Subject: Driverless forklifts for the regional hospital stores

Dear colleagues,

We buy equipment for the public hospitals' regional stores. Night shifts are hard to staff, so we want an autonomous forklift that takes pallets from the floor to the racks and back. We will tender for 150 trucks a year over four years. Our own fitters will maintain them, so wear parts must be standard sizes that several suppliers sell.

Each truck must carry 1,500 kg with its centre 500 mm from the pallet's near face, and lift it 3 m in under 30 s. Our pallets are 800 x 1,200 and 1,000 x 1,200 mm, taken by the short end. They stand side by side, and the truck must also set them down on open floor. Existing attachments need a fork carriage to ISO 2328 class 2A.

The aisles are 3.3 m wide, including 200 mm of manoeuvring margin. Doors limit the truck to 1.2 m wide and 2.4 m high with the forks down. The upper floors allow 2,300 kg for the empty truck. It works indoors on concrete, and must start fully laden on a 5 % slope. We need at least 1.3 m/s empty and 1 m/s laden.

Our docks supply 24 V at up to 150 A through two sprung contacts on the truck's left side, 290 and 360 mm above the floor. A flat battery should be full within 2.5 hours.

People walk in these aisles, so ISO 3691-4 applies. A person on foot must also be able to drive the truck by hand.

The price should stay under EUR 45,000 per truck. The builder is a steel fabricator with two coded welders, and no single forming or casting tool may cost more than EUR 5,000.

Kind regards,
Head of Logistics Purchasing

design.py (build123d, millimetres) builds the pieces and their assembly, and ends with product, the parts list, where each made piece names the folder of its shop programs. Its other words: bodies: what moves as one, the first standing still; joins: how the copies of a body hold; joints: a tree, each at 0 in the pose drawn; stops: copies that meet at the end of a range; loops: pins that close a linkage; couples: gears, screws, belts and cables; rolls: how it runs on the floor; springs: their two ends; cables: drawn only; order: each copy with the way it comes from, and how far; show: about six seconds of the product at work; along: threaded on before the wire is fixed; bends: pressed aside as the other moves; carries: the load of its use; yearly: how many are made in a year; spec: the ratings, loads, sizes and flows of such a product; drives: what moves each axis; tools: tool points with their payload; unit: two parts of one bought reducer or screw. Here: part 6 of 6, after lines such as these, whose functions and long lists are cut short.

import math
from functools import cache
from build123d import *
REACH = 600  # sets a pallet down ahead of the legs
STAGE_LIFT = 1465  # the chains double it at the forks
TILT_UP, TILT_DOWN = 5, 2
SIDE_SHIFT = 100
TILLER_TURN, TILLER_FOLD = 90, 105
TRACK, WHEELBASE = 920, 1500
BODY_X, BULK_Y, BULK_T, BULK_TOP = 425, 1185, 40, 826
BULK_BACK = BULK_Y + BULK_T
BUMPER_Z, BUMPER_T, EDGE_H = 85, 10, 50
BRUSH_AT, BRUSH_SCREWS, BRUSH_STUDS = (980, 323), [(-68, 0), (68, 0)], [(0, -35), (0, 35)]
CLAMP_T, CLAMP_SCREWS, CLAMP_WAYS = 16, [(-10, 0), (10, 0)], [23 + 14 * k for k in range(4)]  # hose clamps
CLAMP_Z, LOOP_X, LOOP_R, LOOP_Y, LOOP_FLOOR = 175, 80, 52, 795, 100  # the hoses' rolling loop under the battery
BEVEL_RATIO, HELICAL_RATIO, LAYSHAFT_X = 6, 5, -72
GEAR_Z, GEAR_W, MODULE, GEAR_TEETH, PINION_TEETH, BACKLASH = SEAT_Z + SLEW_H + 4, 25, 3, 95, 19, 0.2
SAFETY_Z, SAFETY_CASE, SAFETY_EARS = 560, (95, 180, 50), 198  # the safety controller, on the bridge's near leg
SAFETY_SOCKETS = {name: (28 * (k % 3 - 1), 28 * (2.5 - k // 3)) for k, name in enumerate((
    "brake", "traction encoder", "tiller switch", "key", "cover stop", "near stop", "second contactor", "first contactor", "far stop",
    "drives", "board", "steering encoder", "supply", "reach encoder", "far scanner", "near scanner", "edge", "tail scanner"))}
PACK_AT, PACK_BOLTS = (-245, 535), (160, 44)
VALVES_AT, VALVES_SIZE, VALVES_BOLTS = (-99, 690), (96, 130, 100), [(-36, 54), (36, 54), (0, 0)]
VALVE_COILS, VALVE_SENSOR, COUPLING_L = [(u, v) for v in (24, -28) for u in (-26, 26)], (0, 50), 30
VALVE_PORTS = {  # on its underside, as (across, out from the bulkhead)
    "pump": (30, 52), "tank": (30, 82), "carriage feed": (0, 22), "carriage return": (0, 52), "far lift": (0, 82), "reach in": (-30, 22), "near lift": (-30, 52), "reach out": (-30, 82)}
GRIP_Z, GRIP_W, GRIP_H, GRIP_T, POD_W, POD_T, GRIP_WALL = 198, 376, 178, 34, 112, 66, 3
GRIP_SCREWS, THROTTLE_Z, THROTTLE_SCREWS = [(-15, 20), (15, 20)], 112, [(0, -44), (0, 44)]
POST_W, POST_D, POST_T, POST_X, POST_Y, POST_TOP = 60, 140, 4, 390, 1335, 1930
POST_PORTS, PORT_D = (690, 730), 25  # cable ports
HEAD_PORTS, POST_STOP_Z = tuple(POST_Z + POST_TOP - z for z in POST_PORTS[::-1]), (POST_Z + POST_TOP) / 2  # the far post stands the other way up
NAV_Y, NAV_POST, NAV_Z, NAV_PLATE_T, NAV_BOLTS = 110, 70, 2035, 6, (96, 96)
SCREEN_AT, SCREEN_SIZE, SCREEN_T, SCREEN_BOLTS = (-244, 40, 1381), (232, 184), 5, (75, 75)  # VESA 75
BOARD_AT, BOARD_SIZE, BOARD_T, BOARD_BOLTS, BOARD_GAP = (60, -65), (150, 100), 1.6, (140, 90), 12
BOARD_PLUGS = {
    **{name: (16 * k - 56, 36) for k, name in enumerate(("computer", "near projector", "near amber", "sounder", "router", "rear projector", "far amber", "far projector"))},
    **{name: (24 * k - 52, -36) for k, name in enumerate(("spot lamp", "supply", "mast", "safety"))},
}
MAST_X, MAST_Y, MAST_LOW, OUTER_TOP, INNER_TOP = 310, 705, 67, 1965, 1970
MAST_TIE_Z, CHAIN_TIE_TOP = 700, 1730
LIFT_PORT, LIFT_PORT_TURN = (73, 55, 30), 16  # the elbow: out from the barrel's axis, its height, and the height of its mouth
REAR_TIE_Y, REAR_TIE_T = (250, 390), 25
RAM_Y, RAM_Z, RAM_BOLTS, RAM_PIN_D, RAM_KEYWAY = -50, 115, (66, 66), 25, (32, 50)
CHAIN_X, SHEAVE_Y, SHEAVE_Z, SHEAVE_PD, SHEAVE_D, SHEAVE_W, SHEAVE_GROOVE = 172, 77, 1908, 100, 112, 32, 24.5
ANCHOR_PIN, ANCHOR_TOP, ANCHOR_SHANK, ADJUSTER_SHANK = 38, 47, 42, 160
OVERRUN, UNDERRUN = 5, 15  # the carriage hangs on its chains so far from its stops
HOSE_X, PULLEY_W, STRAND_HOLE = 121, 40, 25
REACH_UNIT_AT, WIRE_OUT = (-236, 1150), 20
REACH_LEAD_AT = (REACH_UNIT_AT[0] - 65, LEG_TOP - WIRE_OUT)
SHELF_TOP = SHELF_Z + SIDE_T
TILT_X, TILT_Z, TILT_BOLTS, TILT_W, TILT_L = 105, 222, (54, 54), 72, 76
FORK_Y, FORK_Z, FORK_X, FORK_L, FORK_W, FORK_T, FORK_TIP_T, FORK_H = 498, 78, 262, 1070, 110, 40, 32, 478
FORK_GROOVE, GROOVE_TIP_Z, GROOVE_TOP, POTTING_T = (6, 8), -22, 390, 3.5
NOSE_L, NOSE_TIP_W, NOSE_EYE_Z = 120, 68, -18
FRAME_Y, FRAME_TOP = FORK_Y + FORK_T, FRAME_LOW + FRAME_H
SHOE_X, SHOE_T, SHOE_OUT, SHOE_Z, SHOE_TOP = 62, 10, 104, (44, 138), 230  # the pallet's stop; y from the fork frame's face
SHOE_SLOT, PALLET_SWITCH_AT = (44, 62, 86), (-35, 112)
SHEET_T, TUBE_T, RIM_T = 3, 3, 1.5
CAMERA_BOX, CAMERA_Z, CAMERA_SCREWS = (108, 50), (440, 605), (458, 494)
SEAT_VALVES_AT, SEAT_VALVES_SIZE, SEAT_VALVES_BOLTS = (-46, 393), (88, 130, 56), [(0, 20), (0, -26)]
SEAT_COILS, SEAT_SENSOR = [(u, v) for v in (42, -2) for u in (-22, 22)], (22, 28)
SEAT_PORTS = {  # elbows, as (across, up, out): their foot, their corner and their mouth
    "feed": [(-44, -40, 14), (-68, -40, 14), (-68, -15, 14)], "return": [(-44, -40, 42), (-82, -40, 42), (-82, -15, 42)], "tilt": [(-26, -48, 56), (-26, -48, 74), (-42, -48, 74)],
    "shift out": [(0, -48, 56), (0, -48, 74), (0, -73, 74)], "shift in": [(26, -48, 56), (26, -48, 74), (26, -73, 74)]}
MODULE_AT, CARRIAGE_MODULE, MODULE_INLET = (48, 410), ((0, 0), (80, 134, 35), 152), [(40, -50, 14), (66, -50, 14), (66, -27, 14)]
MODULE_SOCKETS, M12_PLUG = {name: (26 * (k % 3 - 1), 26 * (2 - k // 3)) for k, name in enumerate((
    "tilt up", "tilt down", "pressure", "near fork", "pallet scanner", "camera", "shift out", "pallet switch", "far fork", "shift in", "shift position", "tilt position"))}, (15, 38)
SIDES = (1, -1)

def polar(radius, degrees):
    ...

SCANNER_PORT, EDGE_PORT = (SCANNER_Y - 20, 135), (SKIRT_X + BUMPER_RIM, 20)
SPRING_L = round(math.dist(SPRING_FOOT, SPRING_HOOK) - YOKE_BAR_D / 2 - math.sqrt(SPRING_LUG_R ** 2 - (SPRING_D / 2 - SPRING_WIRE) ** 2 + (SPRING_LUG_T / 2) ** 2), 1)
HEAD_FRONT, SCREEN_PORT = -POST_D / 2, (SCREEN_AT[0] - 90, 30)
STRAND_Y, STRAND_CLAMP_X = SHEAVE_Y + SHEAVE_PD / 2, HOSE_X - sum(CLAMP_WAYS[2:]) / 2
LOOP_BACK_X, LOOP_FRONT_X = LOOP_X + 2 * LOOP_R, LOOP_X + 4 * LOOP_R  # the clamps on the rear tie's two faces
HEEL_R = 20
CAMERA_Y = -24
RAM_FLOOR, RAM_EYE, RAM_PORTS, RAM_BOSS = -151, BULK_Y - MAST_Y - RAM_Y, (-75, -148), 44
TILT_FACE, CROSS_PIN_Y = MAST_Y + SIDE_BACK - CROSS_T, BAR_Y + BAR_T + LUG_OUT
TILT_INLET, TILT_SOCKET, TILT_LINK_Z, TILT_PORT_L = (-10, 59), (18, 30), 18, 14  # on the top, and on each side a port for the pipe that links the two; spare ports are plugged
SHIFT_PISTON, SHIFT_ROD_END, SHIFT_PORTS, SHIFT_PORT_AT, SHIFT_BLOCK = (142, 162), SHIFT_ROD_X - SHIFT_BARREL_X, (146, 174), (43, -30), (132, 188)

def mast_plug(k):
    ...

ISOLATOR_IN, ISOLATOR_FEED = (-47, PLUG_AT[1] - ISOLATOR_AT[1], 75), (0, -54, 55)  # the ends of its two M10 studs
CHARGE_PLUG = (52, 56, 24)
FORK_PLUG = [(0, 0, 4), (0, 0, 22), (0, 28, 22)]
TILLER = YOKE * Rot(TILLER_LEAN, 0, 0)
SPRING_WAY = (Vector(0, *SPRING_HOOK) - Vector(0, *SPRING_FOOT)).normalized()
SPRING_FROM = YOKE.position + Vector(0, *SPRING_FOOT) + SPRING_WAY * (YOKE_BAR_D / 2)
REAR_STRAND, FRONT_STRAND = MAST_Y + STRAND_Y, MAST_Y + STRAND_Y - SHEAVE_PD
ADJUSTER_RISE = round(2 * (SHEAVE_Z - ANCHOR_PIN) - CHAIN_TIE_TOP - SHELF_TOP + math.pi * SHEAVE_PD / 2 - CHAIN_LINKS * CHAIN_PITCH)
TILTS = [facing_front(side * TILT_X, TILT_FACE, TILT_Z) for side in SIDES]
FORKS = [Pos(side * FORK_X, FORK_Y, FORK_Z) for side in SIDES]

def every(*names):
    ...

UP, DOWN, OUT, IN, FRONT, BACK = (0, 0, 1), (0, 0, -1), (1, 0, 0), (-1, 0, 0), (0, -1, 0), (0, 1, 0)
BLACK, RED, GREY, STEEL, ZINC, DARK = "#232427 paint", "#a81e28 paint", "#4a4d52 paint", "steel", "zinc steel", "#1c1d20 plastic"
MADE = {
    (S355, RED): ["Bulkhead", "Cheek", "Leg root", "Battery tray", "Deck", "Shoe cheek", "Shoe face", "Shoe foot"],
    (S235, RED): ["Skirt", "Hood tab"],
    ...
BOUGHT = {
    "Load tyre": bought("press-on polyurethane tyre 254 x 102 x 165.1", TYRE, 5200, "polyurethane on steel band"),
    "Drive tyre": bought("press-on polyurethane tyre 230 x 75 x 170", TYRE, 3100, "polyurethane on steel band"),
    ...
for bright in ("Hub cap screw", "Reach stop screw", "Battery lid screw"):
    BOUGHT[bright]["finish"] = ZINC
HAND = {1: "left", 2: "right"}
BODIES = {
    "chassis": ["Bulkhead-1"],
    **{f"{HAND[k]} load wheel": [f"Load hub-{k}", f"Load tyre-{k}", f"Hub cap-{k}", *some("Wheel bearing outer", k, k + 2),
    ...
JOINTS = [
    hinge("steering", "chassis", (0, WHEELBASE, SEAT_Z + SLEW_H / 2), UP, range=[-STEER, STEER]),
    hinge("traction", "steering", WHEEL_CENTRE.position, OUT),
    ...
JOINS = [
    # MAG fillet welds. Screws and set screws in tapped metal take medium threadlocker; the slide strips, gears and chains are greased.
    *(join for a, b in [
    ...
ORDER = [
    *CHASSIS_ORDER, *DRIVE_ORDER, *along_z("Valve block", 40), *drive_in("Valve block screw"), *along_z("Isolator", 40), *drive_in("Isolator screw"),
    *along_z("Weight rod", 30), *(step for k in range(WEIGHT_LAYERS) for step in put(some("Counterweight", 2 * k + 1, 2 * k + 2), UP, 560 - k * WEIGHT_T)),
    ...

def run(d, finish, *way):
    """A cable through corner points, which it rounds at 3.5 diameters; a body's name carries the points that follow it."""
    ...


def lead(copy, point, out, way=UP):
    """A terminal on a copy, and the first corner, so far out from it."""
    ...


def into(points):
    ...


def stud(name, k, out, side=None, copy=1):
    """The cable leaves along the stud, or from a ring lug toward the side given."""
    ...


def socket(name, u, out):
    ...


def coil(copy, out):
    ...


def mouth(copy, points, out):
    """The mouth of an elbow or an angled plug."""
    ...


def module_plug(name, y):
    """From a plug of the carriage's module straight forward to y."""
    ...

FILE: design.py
def seat_coil(k, way, out):
    """From the side of a coil of the carriage's valves."""
    return lead("Carriage valves-1", Vector(*SEAT_COILS[k], SEAT_VALVES_SIZE[2] + 35) + Vector(way) * 18, out, way)


def safety(name, y=None):
    """From a socket of the safety controller, each column further out than the one before, and level on to y."""
    u, v = SAFETY_SOCKETS[name]
    plug, corner = lead("Safety controller-1", (u, v, SAFETY_CASE[2]), 38 + u / 2)
    return [plug, corner, *([(corner.X, y, corner.Z)] if y else [])]


def valve_port(name, z):
    """From a coupling of the valve block straight down to z."""
    u, out = VALVE_PORTS[name]
    end = lead("Valve block-1", (u, -VALVES_SIZE[1] / 2 - COUPLING_L, out), 0)[0]
    return [end, (end.X, end.Y, z)]


def board_plug(name, out):
    return lead("Interface board-1", (*BOARD_PLUGS[name], BOARD_T + 6), out)


def lamp_lead(copy, out):
    return lead(copy, (0, 0, -14), out, DOWN)


def up_post(port, across_, dy):
    """In at a lower port of the near post, up inside it, out into the head and down to the level of the board's plugs."""
    x, y, low, high = POST_X + (9, -8)[port] - across_, POST_Y + dy, POST_PORTS[port] + across_, HEAD_PORTS[1 - port] - across_
    drop = x - (84, 48)[port] + 2 * across_
    return [(x - 72, y, low), (x, y, low), (x, y, high), (drop, y, high), (drop, y, (1659, 1620)[port] - across_)]


def to_post_stop(side, dy):
    """In at a post's second port, and up to its stop station."""
    x, y = side * (POST_X - 8), POST_Y + dy
    return [(side * 324, y, POST_PORTS[1]), (x, y, POST_PORTS[1]), (x, y, POST_STOP_Z - 90), (side * POST_X, y, POST_STOP_Z),
        lead(f"Stop station-{1 if side > 0 else 2}", (0, 0, -M12_PLUG[1]), 0)[0]]


def on_to(points, end):
    """Runs on level along x to above its plug."""
    return [*points, (end[0].X, *points[-1][1:]), end[1]]


def over_sheave(x):
    """The corners of the half turn over a sheave or pulley, from the rear to the front."""
    return [(x, MAST_Y + SHEAVE_Y + v, SHEAVE_Z + w) for v, w in (polar(SHEAVE_PD / 2 / math.cos(math.pi / 12), 15 + 30 * k) for k in range(6))]


def reach_loop(side, z, port):
    """Through a window of the bulkhead, along the trough, round the rolling bend, back over the tray through both clamps, and on to a port of the foot tie."""
    half_turn = [polar(LOOP_R / math.cos(math.pi / 12), 15 + 30 * k) for k in range(6)]
    rolling = [(side * (LOOP_X + LOOP_R - u), LOOP_Y - v, z) for u, v in half_turn]
    fixed = [(side * (LOOP_BACK_X + LOOP_R - u), MAST_Y + REAR_TIE_Y[1] + CLAMP_T + v, z) for u, v in half_turn]
    return [rolling[:3], "reach", rolling[3:], fixed, (side * LOOP_FRONT_X, 915, z), (*port, z)]


FORK_LEADS, LANE_Y, LANE_Z, LANE_X = ("near fork", "pallet scanner", "camera", "pallet switch", "far fork"), 629, 350, -60


def to_forks(name):
    """From the carriage's module round a rolling loop for the side shift, and forward over its cylinder into the fork frame's window."""
    k = FORK_LEADS.index(name)
    plug, (x, y, z) = module_plug(name, LANE_Y - 7 * k)
    r = (z - LANE_Z) / 2
    bend = [(LANE_X + u, y, LANE_Z + r + v) for u, v in (polar(r / math.cos(math.pi / 8), 112.5 + 45 * n) for n in range(4))]
    return ["carriage", plug, (x, y, z), bend[:2], "side shift", bend[2:], (20 - 10 * k, y, LANE_Z)]


def to_fork(k, x, top):
    """On through the window's corner, up the frame's face and down into the plug on the fork."""
    side, y, plug = SIDES[k - 1], FORK_Y + FORK_T / 2, mouth(f"Fork socket-{k}", FORK_PLUG, 0)[0]
    return [(side * 20, FRAME_Y + 10, LANE_Z), (side * 140, FRAME_Y + 10, LANE_Z), (side * 150, y, 385), (x, y, top), (plug.X, y, top), plug]


def fork_lead(k):
    """From the fork's socket down the floor of the potted groove to the photocell in its nose."""
    x = FORK_W / 2 - FORK_GROOVE[1] + 2.3
    heel = [(x, v - HEEL_R, HEEL_R + w) for v, w in (polar((HEEL_R + FORK_T / 2) / math.cos(math.pi / 24), -7.5 - 15 * n) for n in range(6))]
    points = [(x, FORK_T / 2, GROOVE_TOP), *heel, (x, -FORK_L - 13, GROOVE_TIP_Z), (0, -FORK_L - 8, GROOVE_TIP_Z + 1), (0, -FORK_L - 24, NOSE_EYE_Z - 2), (0, -FORK_L - 84, NOSE_EYE_Z)]
    return [(FORKS[k - 1] * Pos(point)).position for point in points]


def on_tiller(*points):
    return [(TILLER * Pos(point)).position for point in points]


def lift_port(k, z):
    """From the level z straight up into a lift barrel's elbow."""
    end = lead(f"Lift barrel-{k}", (LIFT_PORT[0], 0, LIFT_PORT[2]), 0)[0]
    return [*reach_loop(SIDES[k - 1], z, (end.X, end.Y)), end]


def charge_lead(side):
    """A loop, long enough to fit the ring lug with the brush plate held off its box."""
    plug, corner = lead("Charge plug-1", (-CHARGE_PLUG[0] / 2, side * 12, 12), 69, IN)
    lug, turn = lead("Brush plate-1", (0, side * (BRUSH_STUDS[1][1] + 5), -11), 42, (0, side, 0))
    return [plug, corner, (corner.X + 10, corner.Y, turn.Z), turn, lug]


LEVELS, STRANDS = [CLAMP_Z - v for v in CLAMP_WAYS], [STRAND_CLAMP_X + v for v in CLAMP_WAYS[2:]]
CHAIN, HOSE, SHEATH, PLUS, MINUS, PHASE = "blackened steel", "black rubber", "#1a1a1a plastic", "#b02020 plastic", "#202020 plastic", "#d06a18 plastic"
LUG_UP, LUG_DOWN, LUG_ASKEW = (0, 1, 0), (0, -1, 0), (0, -1, 0.45)
TRACTION, PUMP, COMPUTER = "Traction controller", "Pump controller", "Navigation computer"

# Rails
#   B+      battery, 24 V; 50 mm2 from the plug by the isolator to the 300 A fuse, and link bars on to the contactors. The isolator's knob stands through the cover.
#           Charged at 150 A from the brush plate, 35 mm2, by the charge plug in the battery's side. That socket is dead until the navigation computer,
#           once docked, has the battery close its charge relay: the protection board is on CAN by the main plug's pilot contacts.
#   Key     B+ by a 5 A fuse and the key switch, 1 mm2: feeds the logic of the three motor controllers, precharges them, and enables the converter.
#   Drives  B+ behind two contactors in series: traction controller 200 A peak, pump controller 300 A peak (50 mm2) with the body's valve coils,
#           steering driver 50 A peak (50 A fuse, 10 mm2).
#   Logic   isolated converter on B+ (15 A fuse), 24 V 12.5 A. One fused output feeds the safety controller (5 A), the other the interface board
#           (2.5 mm2 up the near post, 7.5 A), which fuses each outlet and makes 5 V for its gate buffer and 3.3 V for its other chips.
#   Valve   a monitored output of the safety controller, 24 V 2 A; by the board and the mast cable to the carriage module's output supply.
# Loads and inputs
#   Traction motor: traction controller, three phases of 25 mm2. Its brake (1.3 A): a monitored output of the safety controller.
#   Its encoder: one cable to the traction controller, one to the safety controller; all twist with the steering.
#   Pump motor: pump controller, two leads of 35 mm2. Lift, lower, reach-out and reach-in coils (0.8 A each) and the lift's pressure sensor: its socket, a lead each.
#   Steering servo: steering driver, power and signal cable; its encoder also goes to the safety controller. Tiller throttle, belly switch and swivel sensor:
#   traction controller, CAN through the hollow swivel.
#   Contactor coils (0.5 A each): one monitored output of the safety controller each; their mirror contacts come back in the same cables, and one that stays shut
#   bars the restart. A stop opens both, lets the brake fall and cuts the Valve rail, so that every seat valve closes.
#   Safety controller, one cable each: three stop buttons, the safety edge, three scanners (fields switched by speed and steering angle), the key's second pole,
#   the tiller's dead-man switch and the reach encoder. With the forks leading it allows 0.3 m/s, with a scanner's field muted 0.2 m/s (the truck stops in 40 mm),
#   and with the mast out 0.15 m/s (31 mm); the edge yields 65. Beside the corner scanners it yields 18, so a muted turn moves them at 0.05 m/s (9 mm).
#   The reach encoder's inclination sensor bars reach-out, and travel with the mast out, on slopes above 1 %.
#   CAN: navigation computer, board, safety controller, traction controller, pump controller, steering driver, battery; a branch from the board up the mast.
#   Lift encoder: mast module, on the mast cable (24 V, Valve and CAN from the board, Ethernet from the router).
#   Tilt and side-shift coils (Valve rail), both cylinders' position sensors, the tilt's pressure sensor, camera, pallet scanner, pallet switch and the forks' sockets:
#   carriage module, a plug each, by the cable over the near pulley.
#   Navigation laser, screen and router: navigation computer. Lamps, projectors and sounder: the board's low-side switches. There is no fan.
POWER = [
    run(13, PLUS, "chassis", lead("Battery plug-1", (18, 0, 70), 50), lead("Isolator-1", ISOLATOR_IN, 0)[0]),
    run(13, PLUS, "chassis", lead("Isolator-1", Vector(ISOLATOR_FEED) + (-5, 4, 0), 0)[0], into(stud("Main fuse", 0, 47, LUG_UP))),
    *(run(8, "copper", "chassis", a[0], b[0]) for a, b in (  # link bars
        (stud("Main fuse", 1, 0, LUG_DOWN), stud("Contactor", 0, 0, LUG_UP)), (stud("Contactor", 1, 0, LUG_DOWN), stud("Contactor", 0, 0, LUG_UP, 2)),
        (stud(TRACTION, 4, 0, OUT), stud(PUMP, 0, 0, IN)))),
    run(13, PLUS, "chassis", stud("Contactor", 1, 49, copy=2), (296, 1352, 560), into(stud(TRACTION, 0, 47))),
    run(13, PLUS, "chassis", stud(TRACTION, 0, 50, LUG_DOWN), into(stud(PUMP, 3, 50, LUG_DOWN))),
    run(13, MINUS, "chassis", lead("Battery plug-1", (-18, 0, 70), 102), into(stud(TRACTION, 4, 50))),
    run(11, PLUS, "chassis", stud(PUMP, 1, 129, LUG_UP), into(lead("Power pack-1", (-30, 247, 115), 80, IN))),
    run(11, MINUS, "chassis", stud(PUMP, 2, 112, LUG_UP), (-130, 1290, 766), (-170, 1290, 784), (-270, 1290, 784), lead("Power pack-1", (25, 249, 110), 0)[0]),
    *(run(9, PHASE, "chassis", stud(TRACTION, 1 + k, 96 - 13 * k), (180 - 25 * k, 1404 - 13 * k, 775 + 12 * k), "steering",
        into(lead("Traction stator-1", (22 - 22 * k, -94, 197), 248 + 12 * k))) for k in range(3)),
    run(6, PLUS, "chassis", stud("Contactor", 1, 98, OUT, 2), into(stud("Branch fuses", 3, 25))),
    run(6, PLUS, "chassis", stud("Branch fuses", 4, 40), into(stud("Steering driver", 0, 35))),
    run(6, MINUS, "chassis", stud(PUMP, 0, 38), (63, 1347, 495), into(stud("Steering driver", 1, 55))),
    run(4, PLUS, "chassis", stud("Main fuse", 1, 20), into(stud("Branch fuses", 1, 35))),
    run(4, PLUS, "chassis", stud("Branch fuses", 2, 48, LUG_UP), into(stud("Converter", 0, 30, LUG_UP))),
    run(4, MINUS, "chassis", stud(TRACTION, 4, 70, LUG_ASKEW), (104, 1316, 545), into(stud("Converter", 1, 22))),
    run(4, PLUS, "chassis", stud("Branch fuses", 0, 40, LUG_UP), (258.5, 1280, 515), (258.5, 1268, 690), (246, 1262, 725), (246, 1262, 816), (180, 1247, 816), (70, 1247, 816),
        into(lead("Key switch-1", (10, 0, -36), 40, OUT))),
    *(run(10, finish, "chassis", charge_lead(side)) for side, finish in zip(SIDES, (PLUS, MINUS))),
]
BODY_SIGNALS = [
    run(4, SHEATH, "chassis", lead("Key switch-1", (3, 9.5, -36), 50, BACK), (92, 1345, 805), (92, 1348, 560), into(socket(TRACTION, 26, 42))),
    run(4, SHEATH, "chassis", socket(TRACTION, 10, 34), (160, 1339, 410), into(socket("Converter", -4, 45))),
    run(5, SHEATH, "chassis", lead("Battery plug-1", (0, 11, 70), 68), (254, 1322, 600), into(socket(TRACTION, -36, 24))),
    run(6, SHEATH, "chassis", socket(TRACTION, -12, 120), (170, 1440, 700), "steering", (0, 1432, 700), into(lead("Traction encoder-1", (0, -42, 22), 24, FRONT))),
    run(5, SHEATH, "chassis", socket(TRACTION, 0, 105), (120, 1450, 600), (120, 1470, 808), (60, 1624, 808), (0, 1624, 808), "tiller turn", (0, 1624, 908),
        "tiller fold", on_tiller((0, 10.5, -8), (0, 10.5, 30), (0, 0, 80), (0, 0, GRIP_Z + THROTTLE_Z - 40))),
    run(5, SHEATH, "chassis", socket(TRACTION, 36, 26), into(socket(PUMP, -28, 26))),
    run(5, SHEATH, "chassis", socket(PUMP, -18, 58), (36, 1363, 410), into(socket("Steering driver", -12, 60))),
    *(run(4, SHEATH, "chassis", socket(PUMP, 26 - 7 * k, 62 + 7 * k), (-5, 1388 + k, 600 + 22 * k), into(lead("Valve block-1", (u, v, VALVES_SIZE[2] + 50), 20 + 2 * k)))
        for k, (u, v) in enumerate([*VALVE_COILS[::-1], VALVE_SENSOR])),
    *(run(d, finish, "chassis", socket("Steering driver", u, 84 - 1.4 * u), (-105 - u, 1400 - u, 385 + u), (-105 - u, 1580, 410 + u),
        into(lead("Steering servo-1", (0, -45, z), 32, FRONT))) for d, finish, u, z in ((8, PHASE, 10, 195), (6, SHEATH, 22, 225))),
]
SAFETY_SIGNALS = [
    run(6, SHEATH, "chassis", safety("brake"), (282, 1472, 735), (230, 1425, 735), (165, 1430, 735), "steering", (85, 1500, 720), (100, 1500, 580), (64, 1500, 580)),
    run(6, SHEATH, "chassis", safety("traction encoder"), (296, 1500, 700), (260, 1580, 700), (150, 1590, 700), "steering", (0, 1568, 700),
        into(lead("Traction encoder-1", (0, 42, 22), 26, BACK))),
    run(4, SHEATH, "chassis", safety("tiller switch"), (310, 1528, 790), (250, 1590, 795), (120, 1617, 795), (0, 1617, 795), "tiller turn", (0, 1617, 912), (0, 1390, 912),
        (-55, 1390, 925), (-55, 1590, 950), into(lead("Dead man switch-1", (0, 0, 24), 19))),
    run(4, SHEATH, "chassis", safety("key", 1410), (282, 1410, 812), (200, 1352, 816), into(lead("Key switch-1", (-3, 9.5, -36), 57, BACK))),
    run(5, SHEATH, "chassis", safety("cover stop", 1395), (296, 1395, 800), (250, 1327, 800), (-95, 1327, 804), into(lead("Stop button-1", (10, 0, -36), 40, OUT))),
    run(5, SHEATH, "chassis", safety("near stop", 1380), (312, 1341, 680), to_post_stop(1, 5)),
    run(5, SHEATH, "chassis", safety("far stop"), (312, 1556, 620), (312, 1556, 730), (200, 1640, 730), (-200, 1640, 730), (-324, 1540, 730), to_post_stop(-1, 0)),
    run(6, SHEATH, "chassis", safety("second contactor", 1420), (262, 1400, 500), into(coil(2, 45))),
    run(6, SHEATH, "chassis", safety("first contactor", 1405), (310, 1400, 520), into(coil(1, 80))),
    run(7, SHEATH, "chassis", safety("board", 1440), (328, 1400, 560), (330, 1341, 600), on_to(up_post(0, 4, 6), into(board_plug("safety", 40)))),
    run(6, SHEATH, "chassis", safety("drives", 1430), (230, 1405, 541), into(socket(TRACTION, -24, 80))),
    run(6, SHEATH, "chassis", safety("steering encoder"), (326, 1552, 590), (326, 1552, 745), (110, 1671, 745), into(lead("Steering servo-1", (45, 0, 225), 55, OUT))),
    run(7, SHEATH, "chassis", safety("supply", 1435), (230, 1410, 430), into(socket("Converter", 8, 80))),
    run(5, SHEATH, "chassis", safety("reach encoder", 1418), (290, 1390, 345), (236, 1296, 320), (236, 1296, 225), (130, 1252, 232), (REACH_LEAD_AT[0], 1252, 232),
        (REACH_LEAD_AT[0], 1252, REACH_LEAD_AT[1]), into(lead("Wire encoder-1", (0, -34, WIRE_OUT), 31, FRONT))),
    run(6, SHEATH, "chassis", safety("far scanner", 1430), (310, 1400, 335), (250, 1300, 310), (250, 1298, 205), (150, 1342, 205), (-250, 1342, 205), (-335, 1410, 170),
        (-345, 1478, 135), (-437, 1478, 135)),
    run(6, SHEATH, "chassis", safety("near scanner"), (282, 1472, 345), (268, 1400, 325), (262, 1290, 325), (262, 1290, 190), (335, 1400, 170), (345, 1478, 139), (437, 1478, 139)),
    run(5, SHEATH, "chassis", safety("edge"), (296, 1500, 335), (322, 1400, 320), (275, 1282, 310), (275, 1282, 178), (340, 1400, 160), (335, 1479, 131), (412, 1479, 131),
        (EDGE_PORT[0], WHEELBASE + EDGE_PORT[1], 128), (EDGE_PORT[0], WHEELBASE + EDGE_PORT[1], BUMPER_Z)),
    run(6, SHEATH, "chassis", safety("tail scanner"), (310, 1528, 320), (332, 1400, 305), (240, 1275, 300), (222, 1275, 240), (205, 1330, 235), (205, 1660, 235), (90, 1715, 130),
        lead("Corner scanner-3", (-15, -37, 35), 0)[0]),
]
HEAD_SIGNALS = [
    run(7, SHEATH, "chassis", socket("Converter", -18, 36), (200, 1335, 385), (260, 1372, 385), (330, 1372, 392), (332, 1329, 470), on_to(up_post(0, 4, -6), into(board_plug("supply", 40)))),
    run(4, SHEATH, "chassis", lamp_lead("Spot lamp-1", 340), (70, 1238, 818), (240, 1238, 818), (312, 1255, 816), (312, 1329, 790), up_post(1, 0, -6), (60, 1329, 1620),
        into(board_plug("spot lamp", 22))),
    run(6, SHEATH, "chassis", board_plug("computer", 68), into(socket(COMPUTER, 45, 25))),
    run(4, SHEATH, "chassis", board_plug("router", 48), into(socket("Radio router", 20, 20))),
    run(5, SHEATH, "chassis", socket(COMPUTER, 30, 35), into(socket("Radio router", 0, 50))),
    run(4, SHEATH, "chassis", lead("Interface board-1", (BOARD_PLUGS["mast"][0] + 7, BOARD_PLUGS["mast"][1], BOARD_T + 6), 24), into(socket("Radio router", 10, 34))),
    run(3, SHEATH, "chassis", socket("Radio router", -20, 20), (40, 1336, 1935), into(lamp_lead("Antenna-1", 46))),
    run(6, SHEATH, "chassis", socket(COMPUTER, 15, 75), (60, 1440, 1780), (0, 1445, 1910), (0, POST_Y + NAV_Y, NAV_Z + NAV_PLATE_T)),
    run(7, SHEATH, "chassis", socket(COMPUTER, 0, 40), (170, 1375, 1595), *((SCREEN_PORT[0], POST_Y + SCREEN_PORT[1], z) for z in (1600, 1545)), (-342, 1393, 1500),
        (-342, 1393, SCREEN_AT[2] + SCREEN_SIZE[1] / 2 - 2)),
    *(run(4, SHEATH, "chassis", board_plug(name, 110), into(lamp_lead(copy, out))) for name, copy, out in (
        ("near amber", "Amber lamp-1", 90), ("far amber", "Amber lamp-2", 90), ("near projector", "Line projector-1", 90), ("far projector", "Line projector-2", 90),
            ("rear projector", "Line projector-3", 50), ("sounder", "Sounder-1", 40))),
]
MAST_SIGNALS = [
    run(9, SHEATH, "chassis", into(on_to(up_post(0, -5, 0), into(board_plug("mast", 40)))), (334, 1320, 620), (337, 1290, 560), (337, 1242, 440), (335, 1238, 308), (-25, 1238, 308),
        (-LOOP_X, 1275, 300), (-LOOP_X, 1278, LEVELS[0]), *reach_loop(-1, LEVELS[0], (-232, 838)), (-232, 838, 330), (-290, 868, 330), (-389, 860, 300), (-389, 830, 222),
        (-389, 715, 222), (-389, 715, 330), into(mouth("Mast module-1", mast_plug(0), 30))),
    run(6, "#9a9c9e plastic", "reach", mouth("Mast module-1", mast_plug(2), 30), (-373, 695, 330), (-373, 695, 240), (-350, 860, 240), (-290, 872, 216),
        (342, 866, 216), (345, 620, 216), (330, 620, 325), lead("Wire encoder-2", (-25, 0, 20), 0)[0]),
    run(9, SHEATH, "reach", mouth("Mast module-1", mast_plug(1), 238), (-365, 866, 256), (-200, 866, 256), (100, 850, 256),
        (222, 826, 256), (222, 826, 1490), (STRANDS[0], REAR_STRAND, 1560), (STRANDS[0], REAR_STRAND, CHAIN_TIE_TOP + 35),
        "lift", over_sheave(STRANDS[0]), "carriage", mouth("Carriage module-1", MODULE_INLET, 0)[0]),
    run(4, SHEATH, "carriage", module_plug("tilt up", 652), (-24, 652, 470), into(seat_coil(0, LUG_UP, 17))),
    run(4, SHEATH, "carriage", module_plug("tilt down", 642), (20, 642, 480), (-104, 652, 480), into(seat_coil(2, IN, 18))),
    run(4, SHEATH, "carriage", module_plug("shift out", 652), into(seat_coil(1, (0.8, -0.6, 0), 0))[:1]),
    run(4, SHEATH, "carriage", module_plug("shift in", 652), into(seat_coil(3, OUT, 0))[:1]),
    run(4, SHEATH, "carriage", module_plug("pressure", 652), (74, 652, 492), (40, 680, 492), into(lead("Carriage valves-1", (SEAT_SENSOR[0], SEAT_VALVES_SIZE[1] / 2 + 22, SEAT_SENSOR[1] + 11), 20))),
    run(4, SHEATH, "carriage", module_plug("tilt position", 652), (123, 655, 384), (123, 690, 330), into(lead("Tilt barrel-1", (TILT_SOCKET[0], TILT_W / 2 + TILT_PORT_L, TILT_SOCKET[1]), 20, LUG_UP))),
    run(4, SHEATH, "carriage", module_plug("shift position", 642), (135, 642, 384), "tilt", into(lead("Shift barrel-1", (SHIFT_PORT_AT[0], 5, SHIFT_BLOCK[1] + 10), 61))),
    run(4, SHEATH, *to_forks("near fork"), to_fork(1, 190, 600)),
    run(6, SHEATH, *to_forks("pallet scanner"), (10, FRAME_Y - 45, LANE_Z), (10, FRAME_Y - 45, 100)),
    run(6, SHEATH, *to_forks("camera"), (0, FRAME_Y + CAMERA_Y, LANE_Z), (0, FRAME_Y + CAMERA_Y, CAMERA_Z[1] + SHEET_T)),
    run(4, SHEATH, *to_forks("pallet switch"), (-10, FRAME_Y - 38, LANE_Z), (PALLET_SWITCH_AT[0], FRAME_Y - 38, 280), into(lead("Pallet switch-1", (0, 0, 30), 26))),
    run(4, SHEATH, *to_forks("far fork"), to_fork(2, -150, 540)),
    *(run(4, SHEATH, "side shift", fork_lead(k)) for k in HAND),
]


def carriage_line(name, level, y, dx):
    """Hose to the mast, steel pipe between two ferrules across to the pulley, and hose over the pulley to the carriage's valves."""
    x, port, pipe, ferrule = dx - HOSE_X, (-224 + 1.6 * dx, 826 + 0.7 * dx), (dx - 222, 822, 1500), (CHAIN_TIE_TOP + 20, CHAIN_TIE_TOP + 70)
    union = Vector(pipe) - (0, 0, 50)
    return [
        run(10, HOSE, "chassis", valve_port(f"carriage {name}", 420), (VALVES_AT[0], y - 14, 300), (VALVES_AT[0], y - 14, 240), (-LOOP_X, y + 6, 200), (-LOOP_X, y + 6, level),
            *reach_loop(-1, level, port), (*port, 400), (dx - 222, 822, 500), union),
        run(13, STEEL, "reach", union, pipe),
        run(10, STEEL, "reach", pipe, (dx - 222, 822, 1565 - dx), (x, REAR_STRAND, 1565 - dx), (x, REAR_STRAND, ferrule[0])),
        run(13, STEEL, "reach", *((x, REAR_STRAND, z) for z in ferrule)),
        run(10, HOSE, "reach", (x, REAR_STRAND, ferrule[1]), "lift", over_sheave(x), "carriage", mouth("Carriage valves-1", SEAT_PORTS[name], 0)[0])]


# Thermoplastic hose SAE 100R18 for 21 MPa, which may bend to a radius of 30 (10 across) or 45 (12 across). In the loop the hoses are banded one above the other.
# The strokes take 4.3 L of the tank's 8.
HOSES = [
    *(run(12, HOSE, "chassis", (PACK_AT[0] + 65, BULK_BACK + VALVE_PORTS[name][1], 520), into(valve_port(name, 520))) for name in ("pump", "tank")),
    run(10, HOSE, "chassis", valve_port("reach in", 430), (-45, 1272, 360), (-45, 1272, 240), (0, BULK_Y - RAM_PORTS[0], 195), (0, BULK_Y - RAM_PORTS[0], RAM_Z + RAM_BOSS)),
    run(10, HOSE, "chassis", valve_port("reach out", 380), (-45, 1298, 300), (-45, 1298, 240), (0, BULK_Y - RAM_PORTS[1], 188), (0, BULK_Y - RAM_PORTS[1], RAM_Z + RAM_BOSS)),
    *(run(12, HOSE, "chassis", *way, *lift_port(k, LEVELS[3])) for k, way in (
        (1, [valve_port("near lift", 400), (-30, 1288, 325), (LOOP_X, 1290, 325), (LOOP_X, 1290, LEVELS[3])]),
        (2, [valve_port("far lift", 420), (VALVES_AT[0], 1299, 300), (VALVES_AT[0], 1299, 240), (-LOOP_X, 1321, 195), (-LOOP_X, 1321, LEVELS[3])]))),
    *carriage_line("feed", LEVELS[1], 1286, HOSE_X - STRANDS[0]), *carriage_line("return", LEVELS[2], 1300, HOSE_X - STRANDS[1]),
    run(8, STEEL, "carriage", mouth("Carriage valves-1", SEAT_PORTS["tilt"], 27), lead("Tilt barrel-2", (TILT_INLET[0], TILT_W / 2 + TILT_PORT_L, TILT_INLET[1]), 0)[0]),  # pipes
    run(8, STEEL, "carriage", *(lead(f"Tilt barrel-{k}", (-side * (TILT_W / 2 + TILT_PORT_L), 0, TILT_LINK_Z), 0)[0] for k, side in zip(HAND, SIDES))),
    *(run(8, HOSE, "carriage", mouth("Carriage valves-1", SEAT_PORTS[name], 125), "tilt", into(lead("Shift barrel-1", (*SHIFT_PORT_AT, z), 79, LUG_DOWN)))  # loops that take up the tilt
        for name, z in zip(("shift out", "shift in"), SHIFT_PORTS)),
]
ROPES = [
    *(run(14, CHAIN, "reach", (side * CHAIN_X, REAR_STRAND, CHAIN_TIE_TOP + ADJUSTER_RISE + ANCHOR_TOP), "lift", over_sheave(side * CHAIN_X), "carriage",
        (side * CHAIN_X, FRONT_STRAND, SHELF_TOP + ANCHOR_TOP)) for side in SIDES),  # leaf chains
    run(1, STEEL, "chassis", lead("Wire encoder-1", (-25, 0, WIRE_OUT), 0)[0], "reach", lead("Wire eye screw-1", (0, 0, 1.1), 0)[0]),  # draw wires
    run(1, STEEL, "reach", lead("Wire encoder-2", (0, 34, WIRE_OUT - 2), 0)[0], "lift", lead("Wire eye screw-2", (0, 0, 1.1), 0)[0]),
]
CABLES = [*POWER, *BODY_SIGNALS, *SAFETY_SIGNALS, *HEAD_SIGNALS, *MAST_SIGNALS, *HOSES, *ROPES]

product = {
    "name": "Autonomous reach forklift",
    "yearly": 150,
    "pieces": {**{name: {"folder": name.lower().replace(" ", "_"), "material": material, "finish": finish} for (material, finish),
        names in MADE.items() for name in names}, **BOUGHT},
    "bodies": BODIES,
    "joins": JOINS,
    "joints": JOINTS,
    "stops": [
        {"joint": "reach", "at": 0, "between": ["Reach rod-1", "Reach barrel-1"]},
        {"joint": "reach", "at": REACH, "between": ["Reach rod-1", "Reach barrel-1"]},
        {"joint": "lift", "at": 0, "between": ["Lift rod-1", "Lift barrel-1"]},
        {"joint": "lift", "at": STAGE_LIFT, "between": ["Lift rod-1", "Lift barrel-1"]},
        # the chains keep the carriage between these two stops
        {"joint": "carriage", "at": -UNDERRUN, "between": ["Carriage side-1", "Carriage stop screw-1"]},
        {"joint": "carriage", "at": STAGE_LIFT + OVERRUN, "between": ["Carriage side-1", "Mast crown-1"]},
        *({"joint": "side shift", "at": side * SIDE_SHIFT, "between": ["Shift rod-1", "Shift barrel-1"]} for side in SIDES),
        *({"joint": "tiller turn", "at": side * TILLER_TURN, "between": ["Swivel shaft-1", "Swivel base-1"]} for side in SIDES),
        *({"joint": "tiller fold", "at": angle, "between": ["Tiller arm-1", bar]} for angle, bar in zip((0, TILLER_FOLD), every("Yoke bar"))),
    ],
    "couples": [
        {"follows": "steering pinion", "drive": "steering", "ratio": -GEAR_TEETH / PINION_TEETH, "between": ["Steering pinion-1", "Steering gear-1"]},
        {"follows": "layshaft", "drive": "traction", "ratio": BEVEL_RATIO, "between": ["Gearbox layshaft-1", "Gearbox output-1"], "unit": True},
        {"follows": "traction rotor", "drive": "layshaft", "ratio": -HELICAL_RATIO, "between": ["Gearbox input-1", "Gearbox layshaft-1"], "unit": True},
        {"follows": "carriage", "drive": "lift", "ratio": 1, "cable": True},
    ],
    "loops": [{"between": ["tilt", f"{hand} plunger"], "type": "slot", "at": [TILTS[k - 1].position.X, CROSS_PIN_Y, TILT_Z], "axis": list(OUT), "along": list(UP)} for k,
        hand in HAND.items()],
    "bends": [[f"Buffer-{k}", f"Big roller-{k}"] for k in range(1, 5)],
    "springs": [{"copy": "Tiller spring-1", "from": ["tiller turn", list(SPRING_FROM)], "to": ["tiller fold", list(SPRING_FROM + SPRING_WAY * SPRING_L)]}],
    "rolls": {"along": list(FRONT), "driven_by": "traction",
              "wheels": [["traction", "Drive tyre-1"], *([f"{hand} load wheel", f"Load tyre-{k}"] for k, hand in HAND.items()),
                  *([f"{hand} caster wheel", f"Caster wheel-{k}"] for k, hand in HAND.items())]},
    "drives": [
        # 5.1 N m x 30 x 0.94, and 2.5 times that at the controller's 200 A: 3.1 kN at the tyre, which starts the laden truck on a slope of 5 %.
        # The torque holds to 3,000 rpm, the laden speed of 1.2 m/s; empty, the motor runs on to 3,735 rpm and 1.5 m/s.
        {"joint": "traction", "by": ["Traction stator-1", "Traction rotor-1"], "rated": 143, "peak": 358, "speed": 747, "brake": True},
        # 1.27 N m x 200 x 0.85
        {"joint": "steering", "by": ["Steering servo-1", "Servo shaft-1"], "rated": 215, "peak": 540, "speed": 90},
        {"joint": "reach", "by": ["Reach barrel-1", "Reach rod-1"], "rated": 20100, "peak": 22000, "speed": 70, "brake": True},
        # Lift and tilt each have two cylinders on one valve, and weight returns them. "by" names one, and the figures are the pair's
        # The rated load asks 14.5 MPa of the lift. Its sensor stops it at 1,650 kg and the relief valve at 1,880; 2,470 kg at 500, or 2,150 at 600, tip the truck.
        # It asks 9.7 MPa of the tilt, whose sensor so reads the load's moment: above 10.7 MPa it bars lift and reach-out. The chart allows 1,330 kg at 600.
        {"joint": "lift", "by": ["Lift barrel-1", "Lift rod-1"], "rated": 40200, "peak": 44000, "speed": 55, "brake": True},
        {"joint": "tilt", "by": ["Tilt barrel-1", "Tilt plunger-1"], "rated": 18700, "peak": 20500, "speed": 3, "brake": True},
        {"joint": "side shift", "by": ["Shift barrel-1", "Shift rod-1"], "rated": 23600, "peak": 25800, "speed": 50, "brake": True},
    ],
    "tools": [{"on": "Fork-1", "at": [0, FRAME_Y - SHOE_OUT - 500, FORK_Z], "payload_kg": 1500}],  # 500 ahead of the shoe
    "carries": [{"on": every("Fork"), "newtons": 14700}],
    "cables": CABLES,
    "order": ORDER,
    "show": [
        {"move": {"traction": 300}, "seconds": 1.2},
        {"move": {"reach": REACH, "steering": 45}, "seconds": 1},
        {"move": {"lift": 900}, "seconds": 1.6},
        {"move": {"tilt": TILT_UP, "side shift": SIDE_SHIFT}, "seconds": 0.8},
        {"move": {"reach": 0, "side shift": 0, "steering": -45}, "seconds": 1},
        {"move": {"lift": 150, "steering": 0}, "seconds": 1.2},
        {"move": {"traction": 0}, "seconds": 1},
    ],
    "spec": {"grams": 1880000, "volts": 24},
}
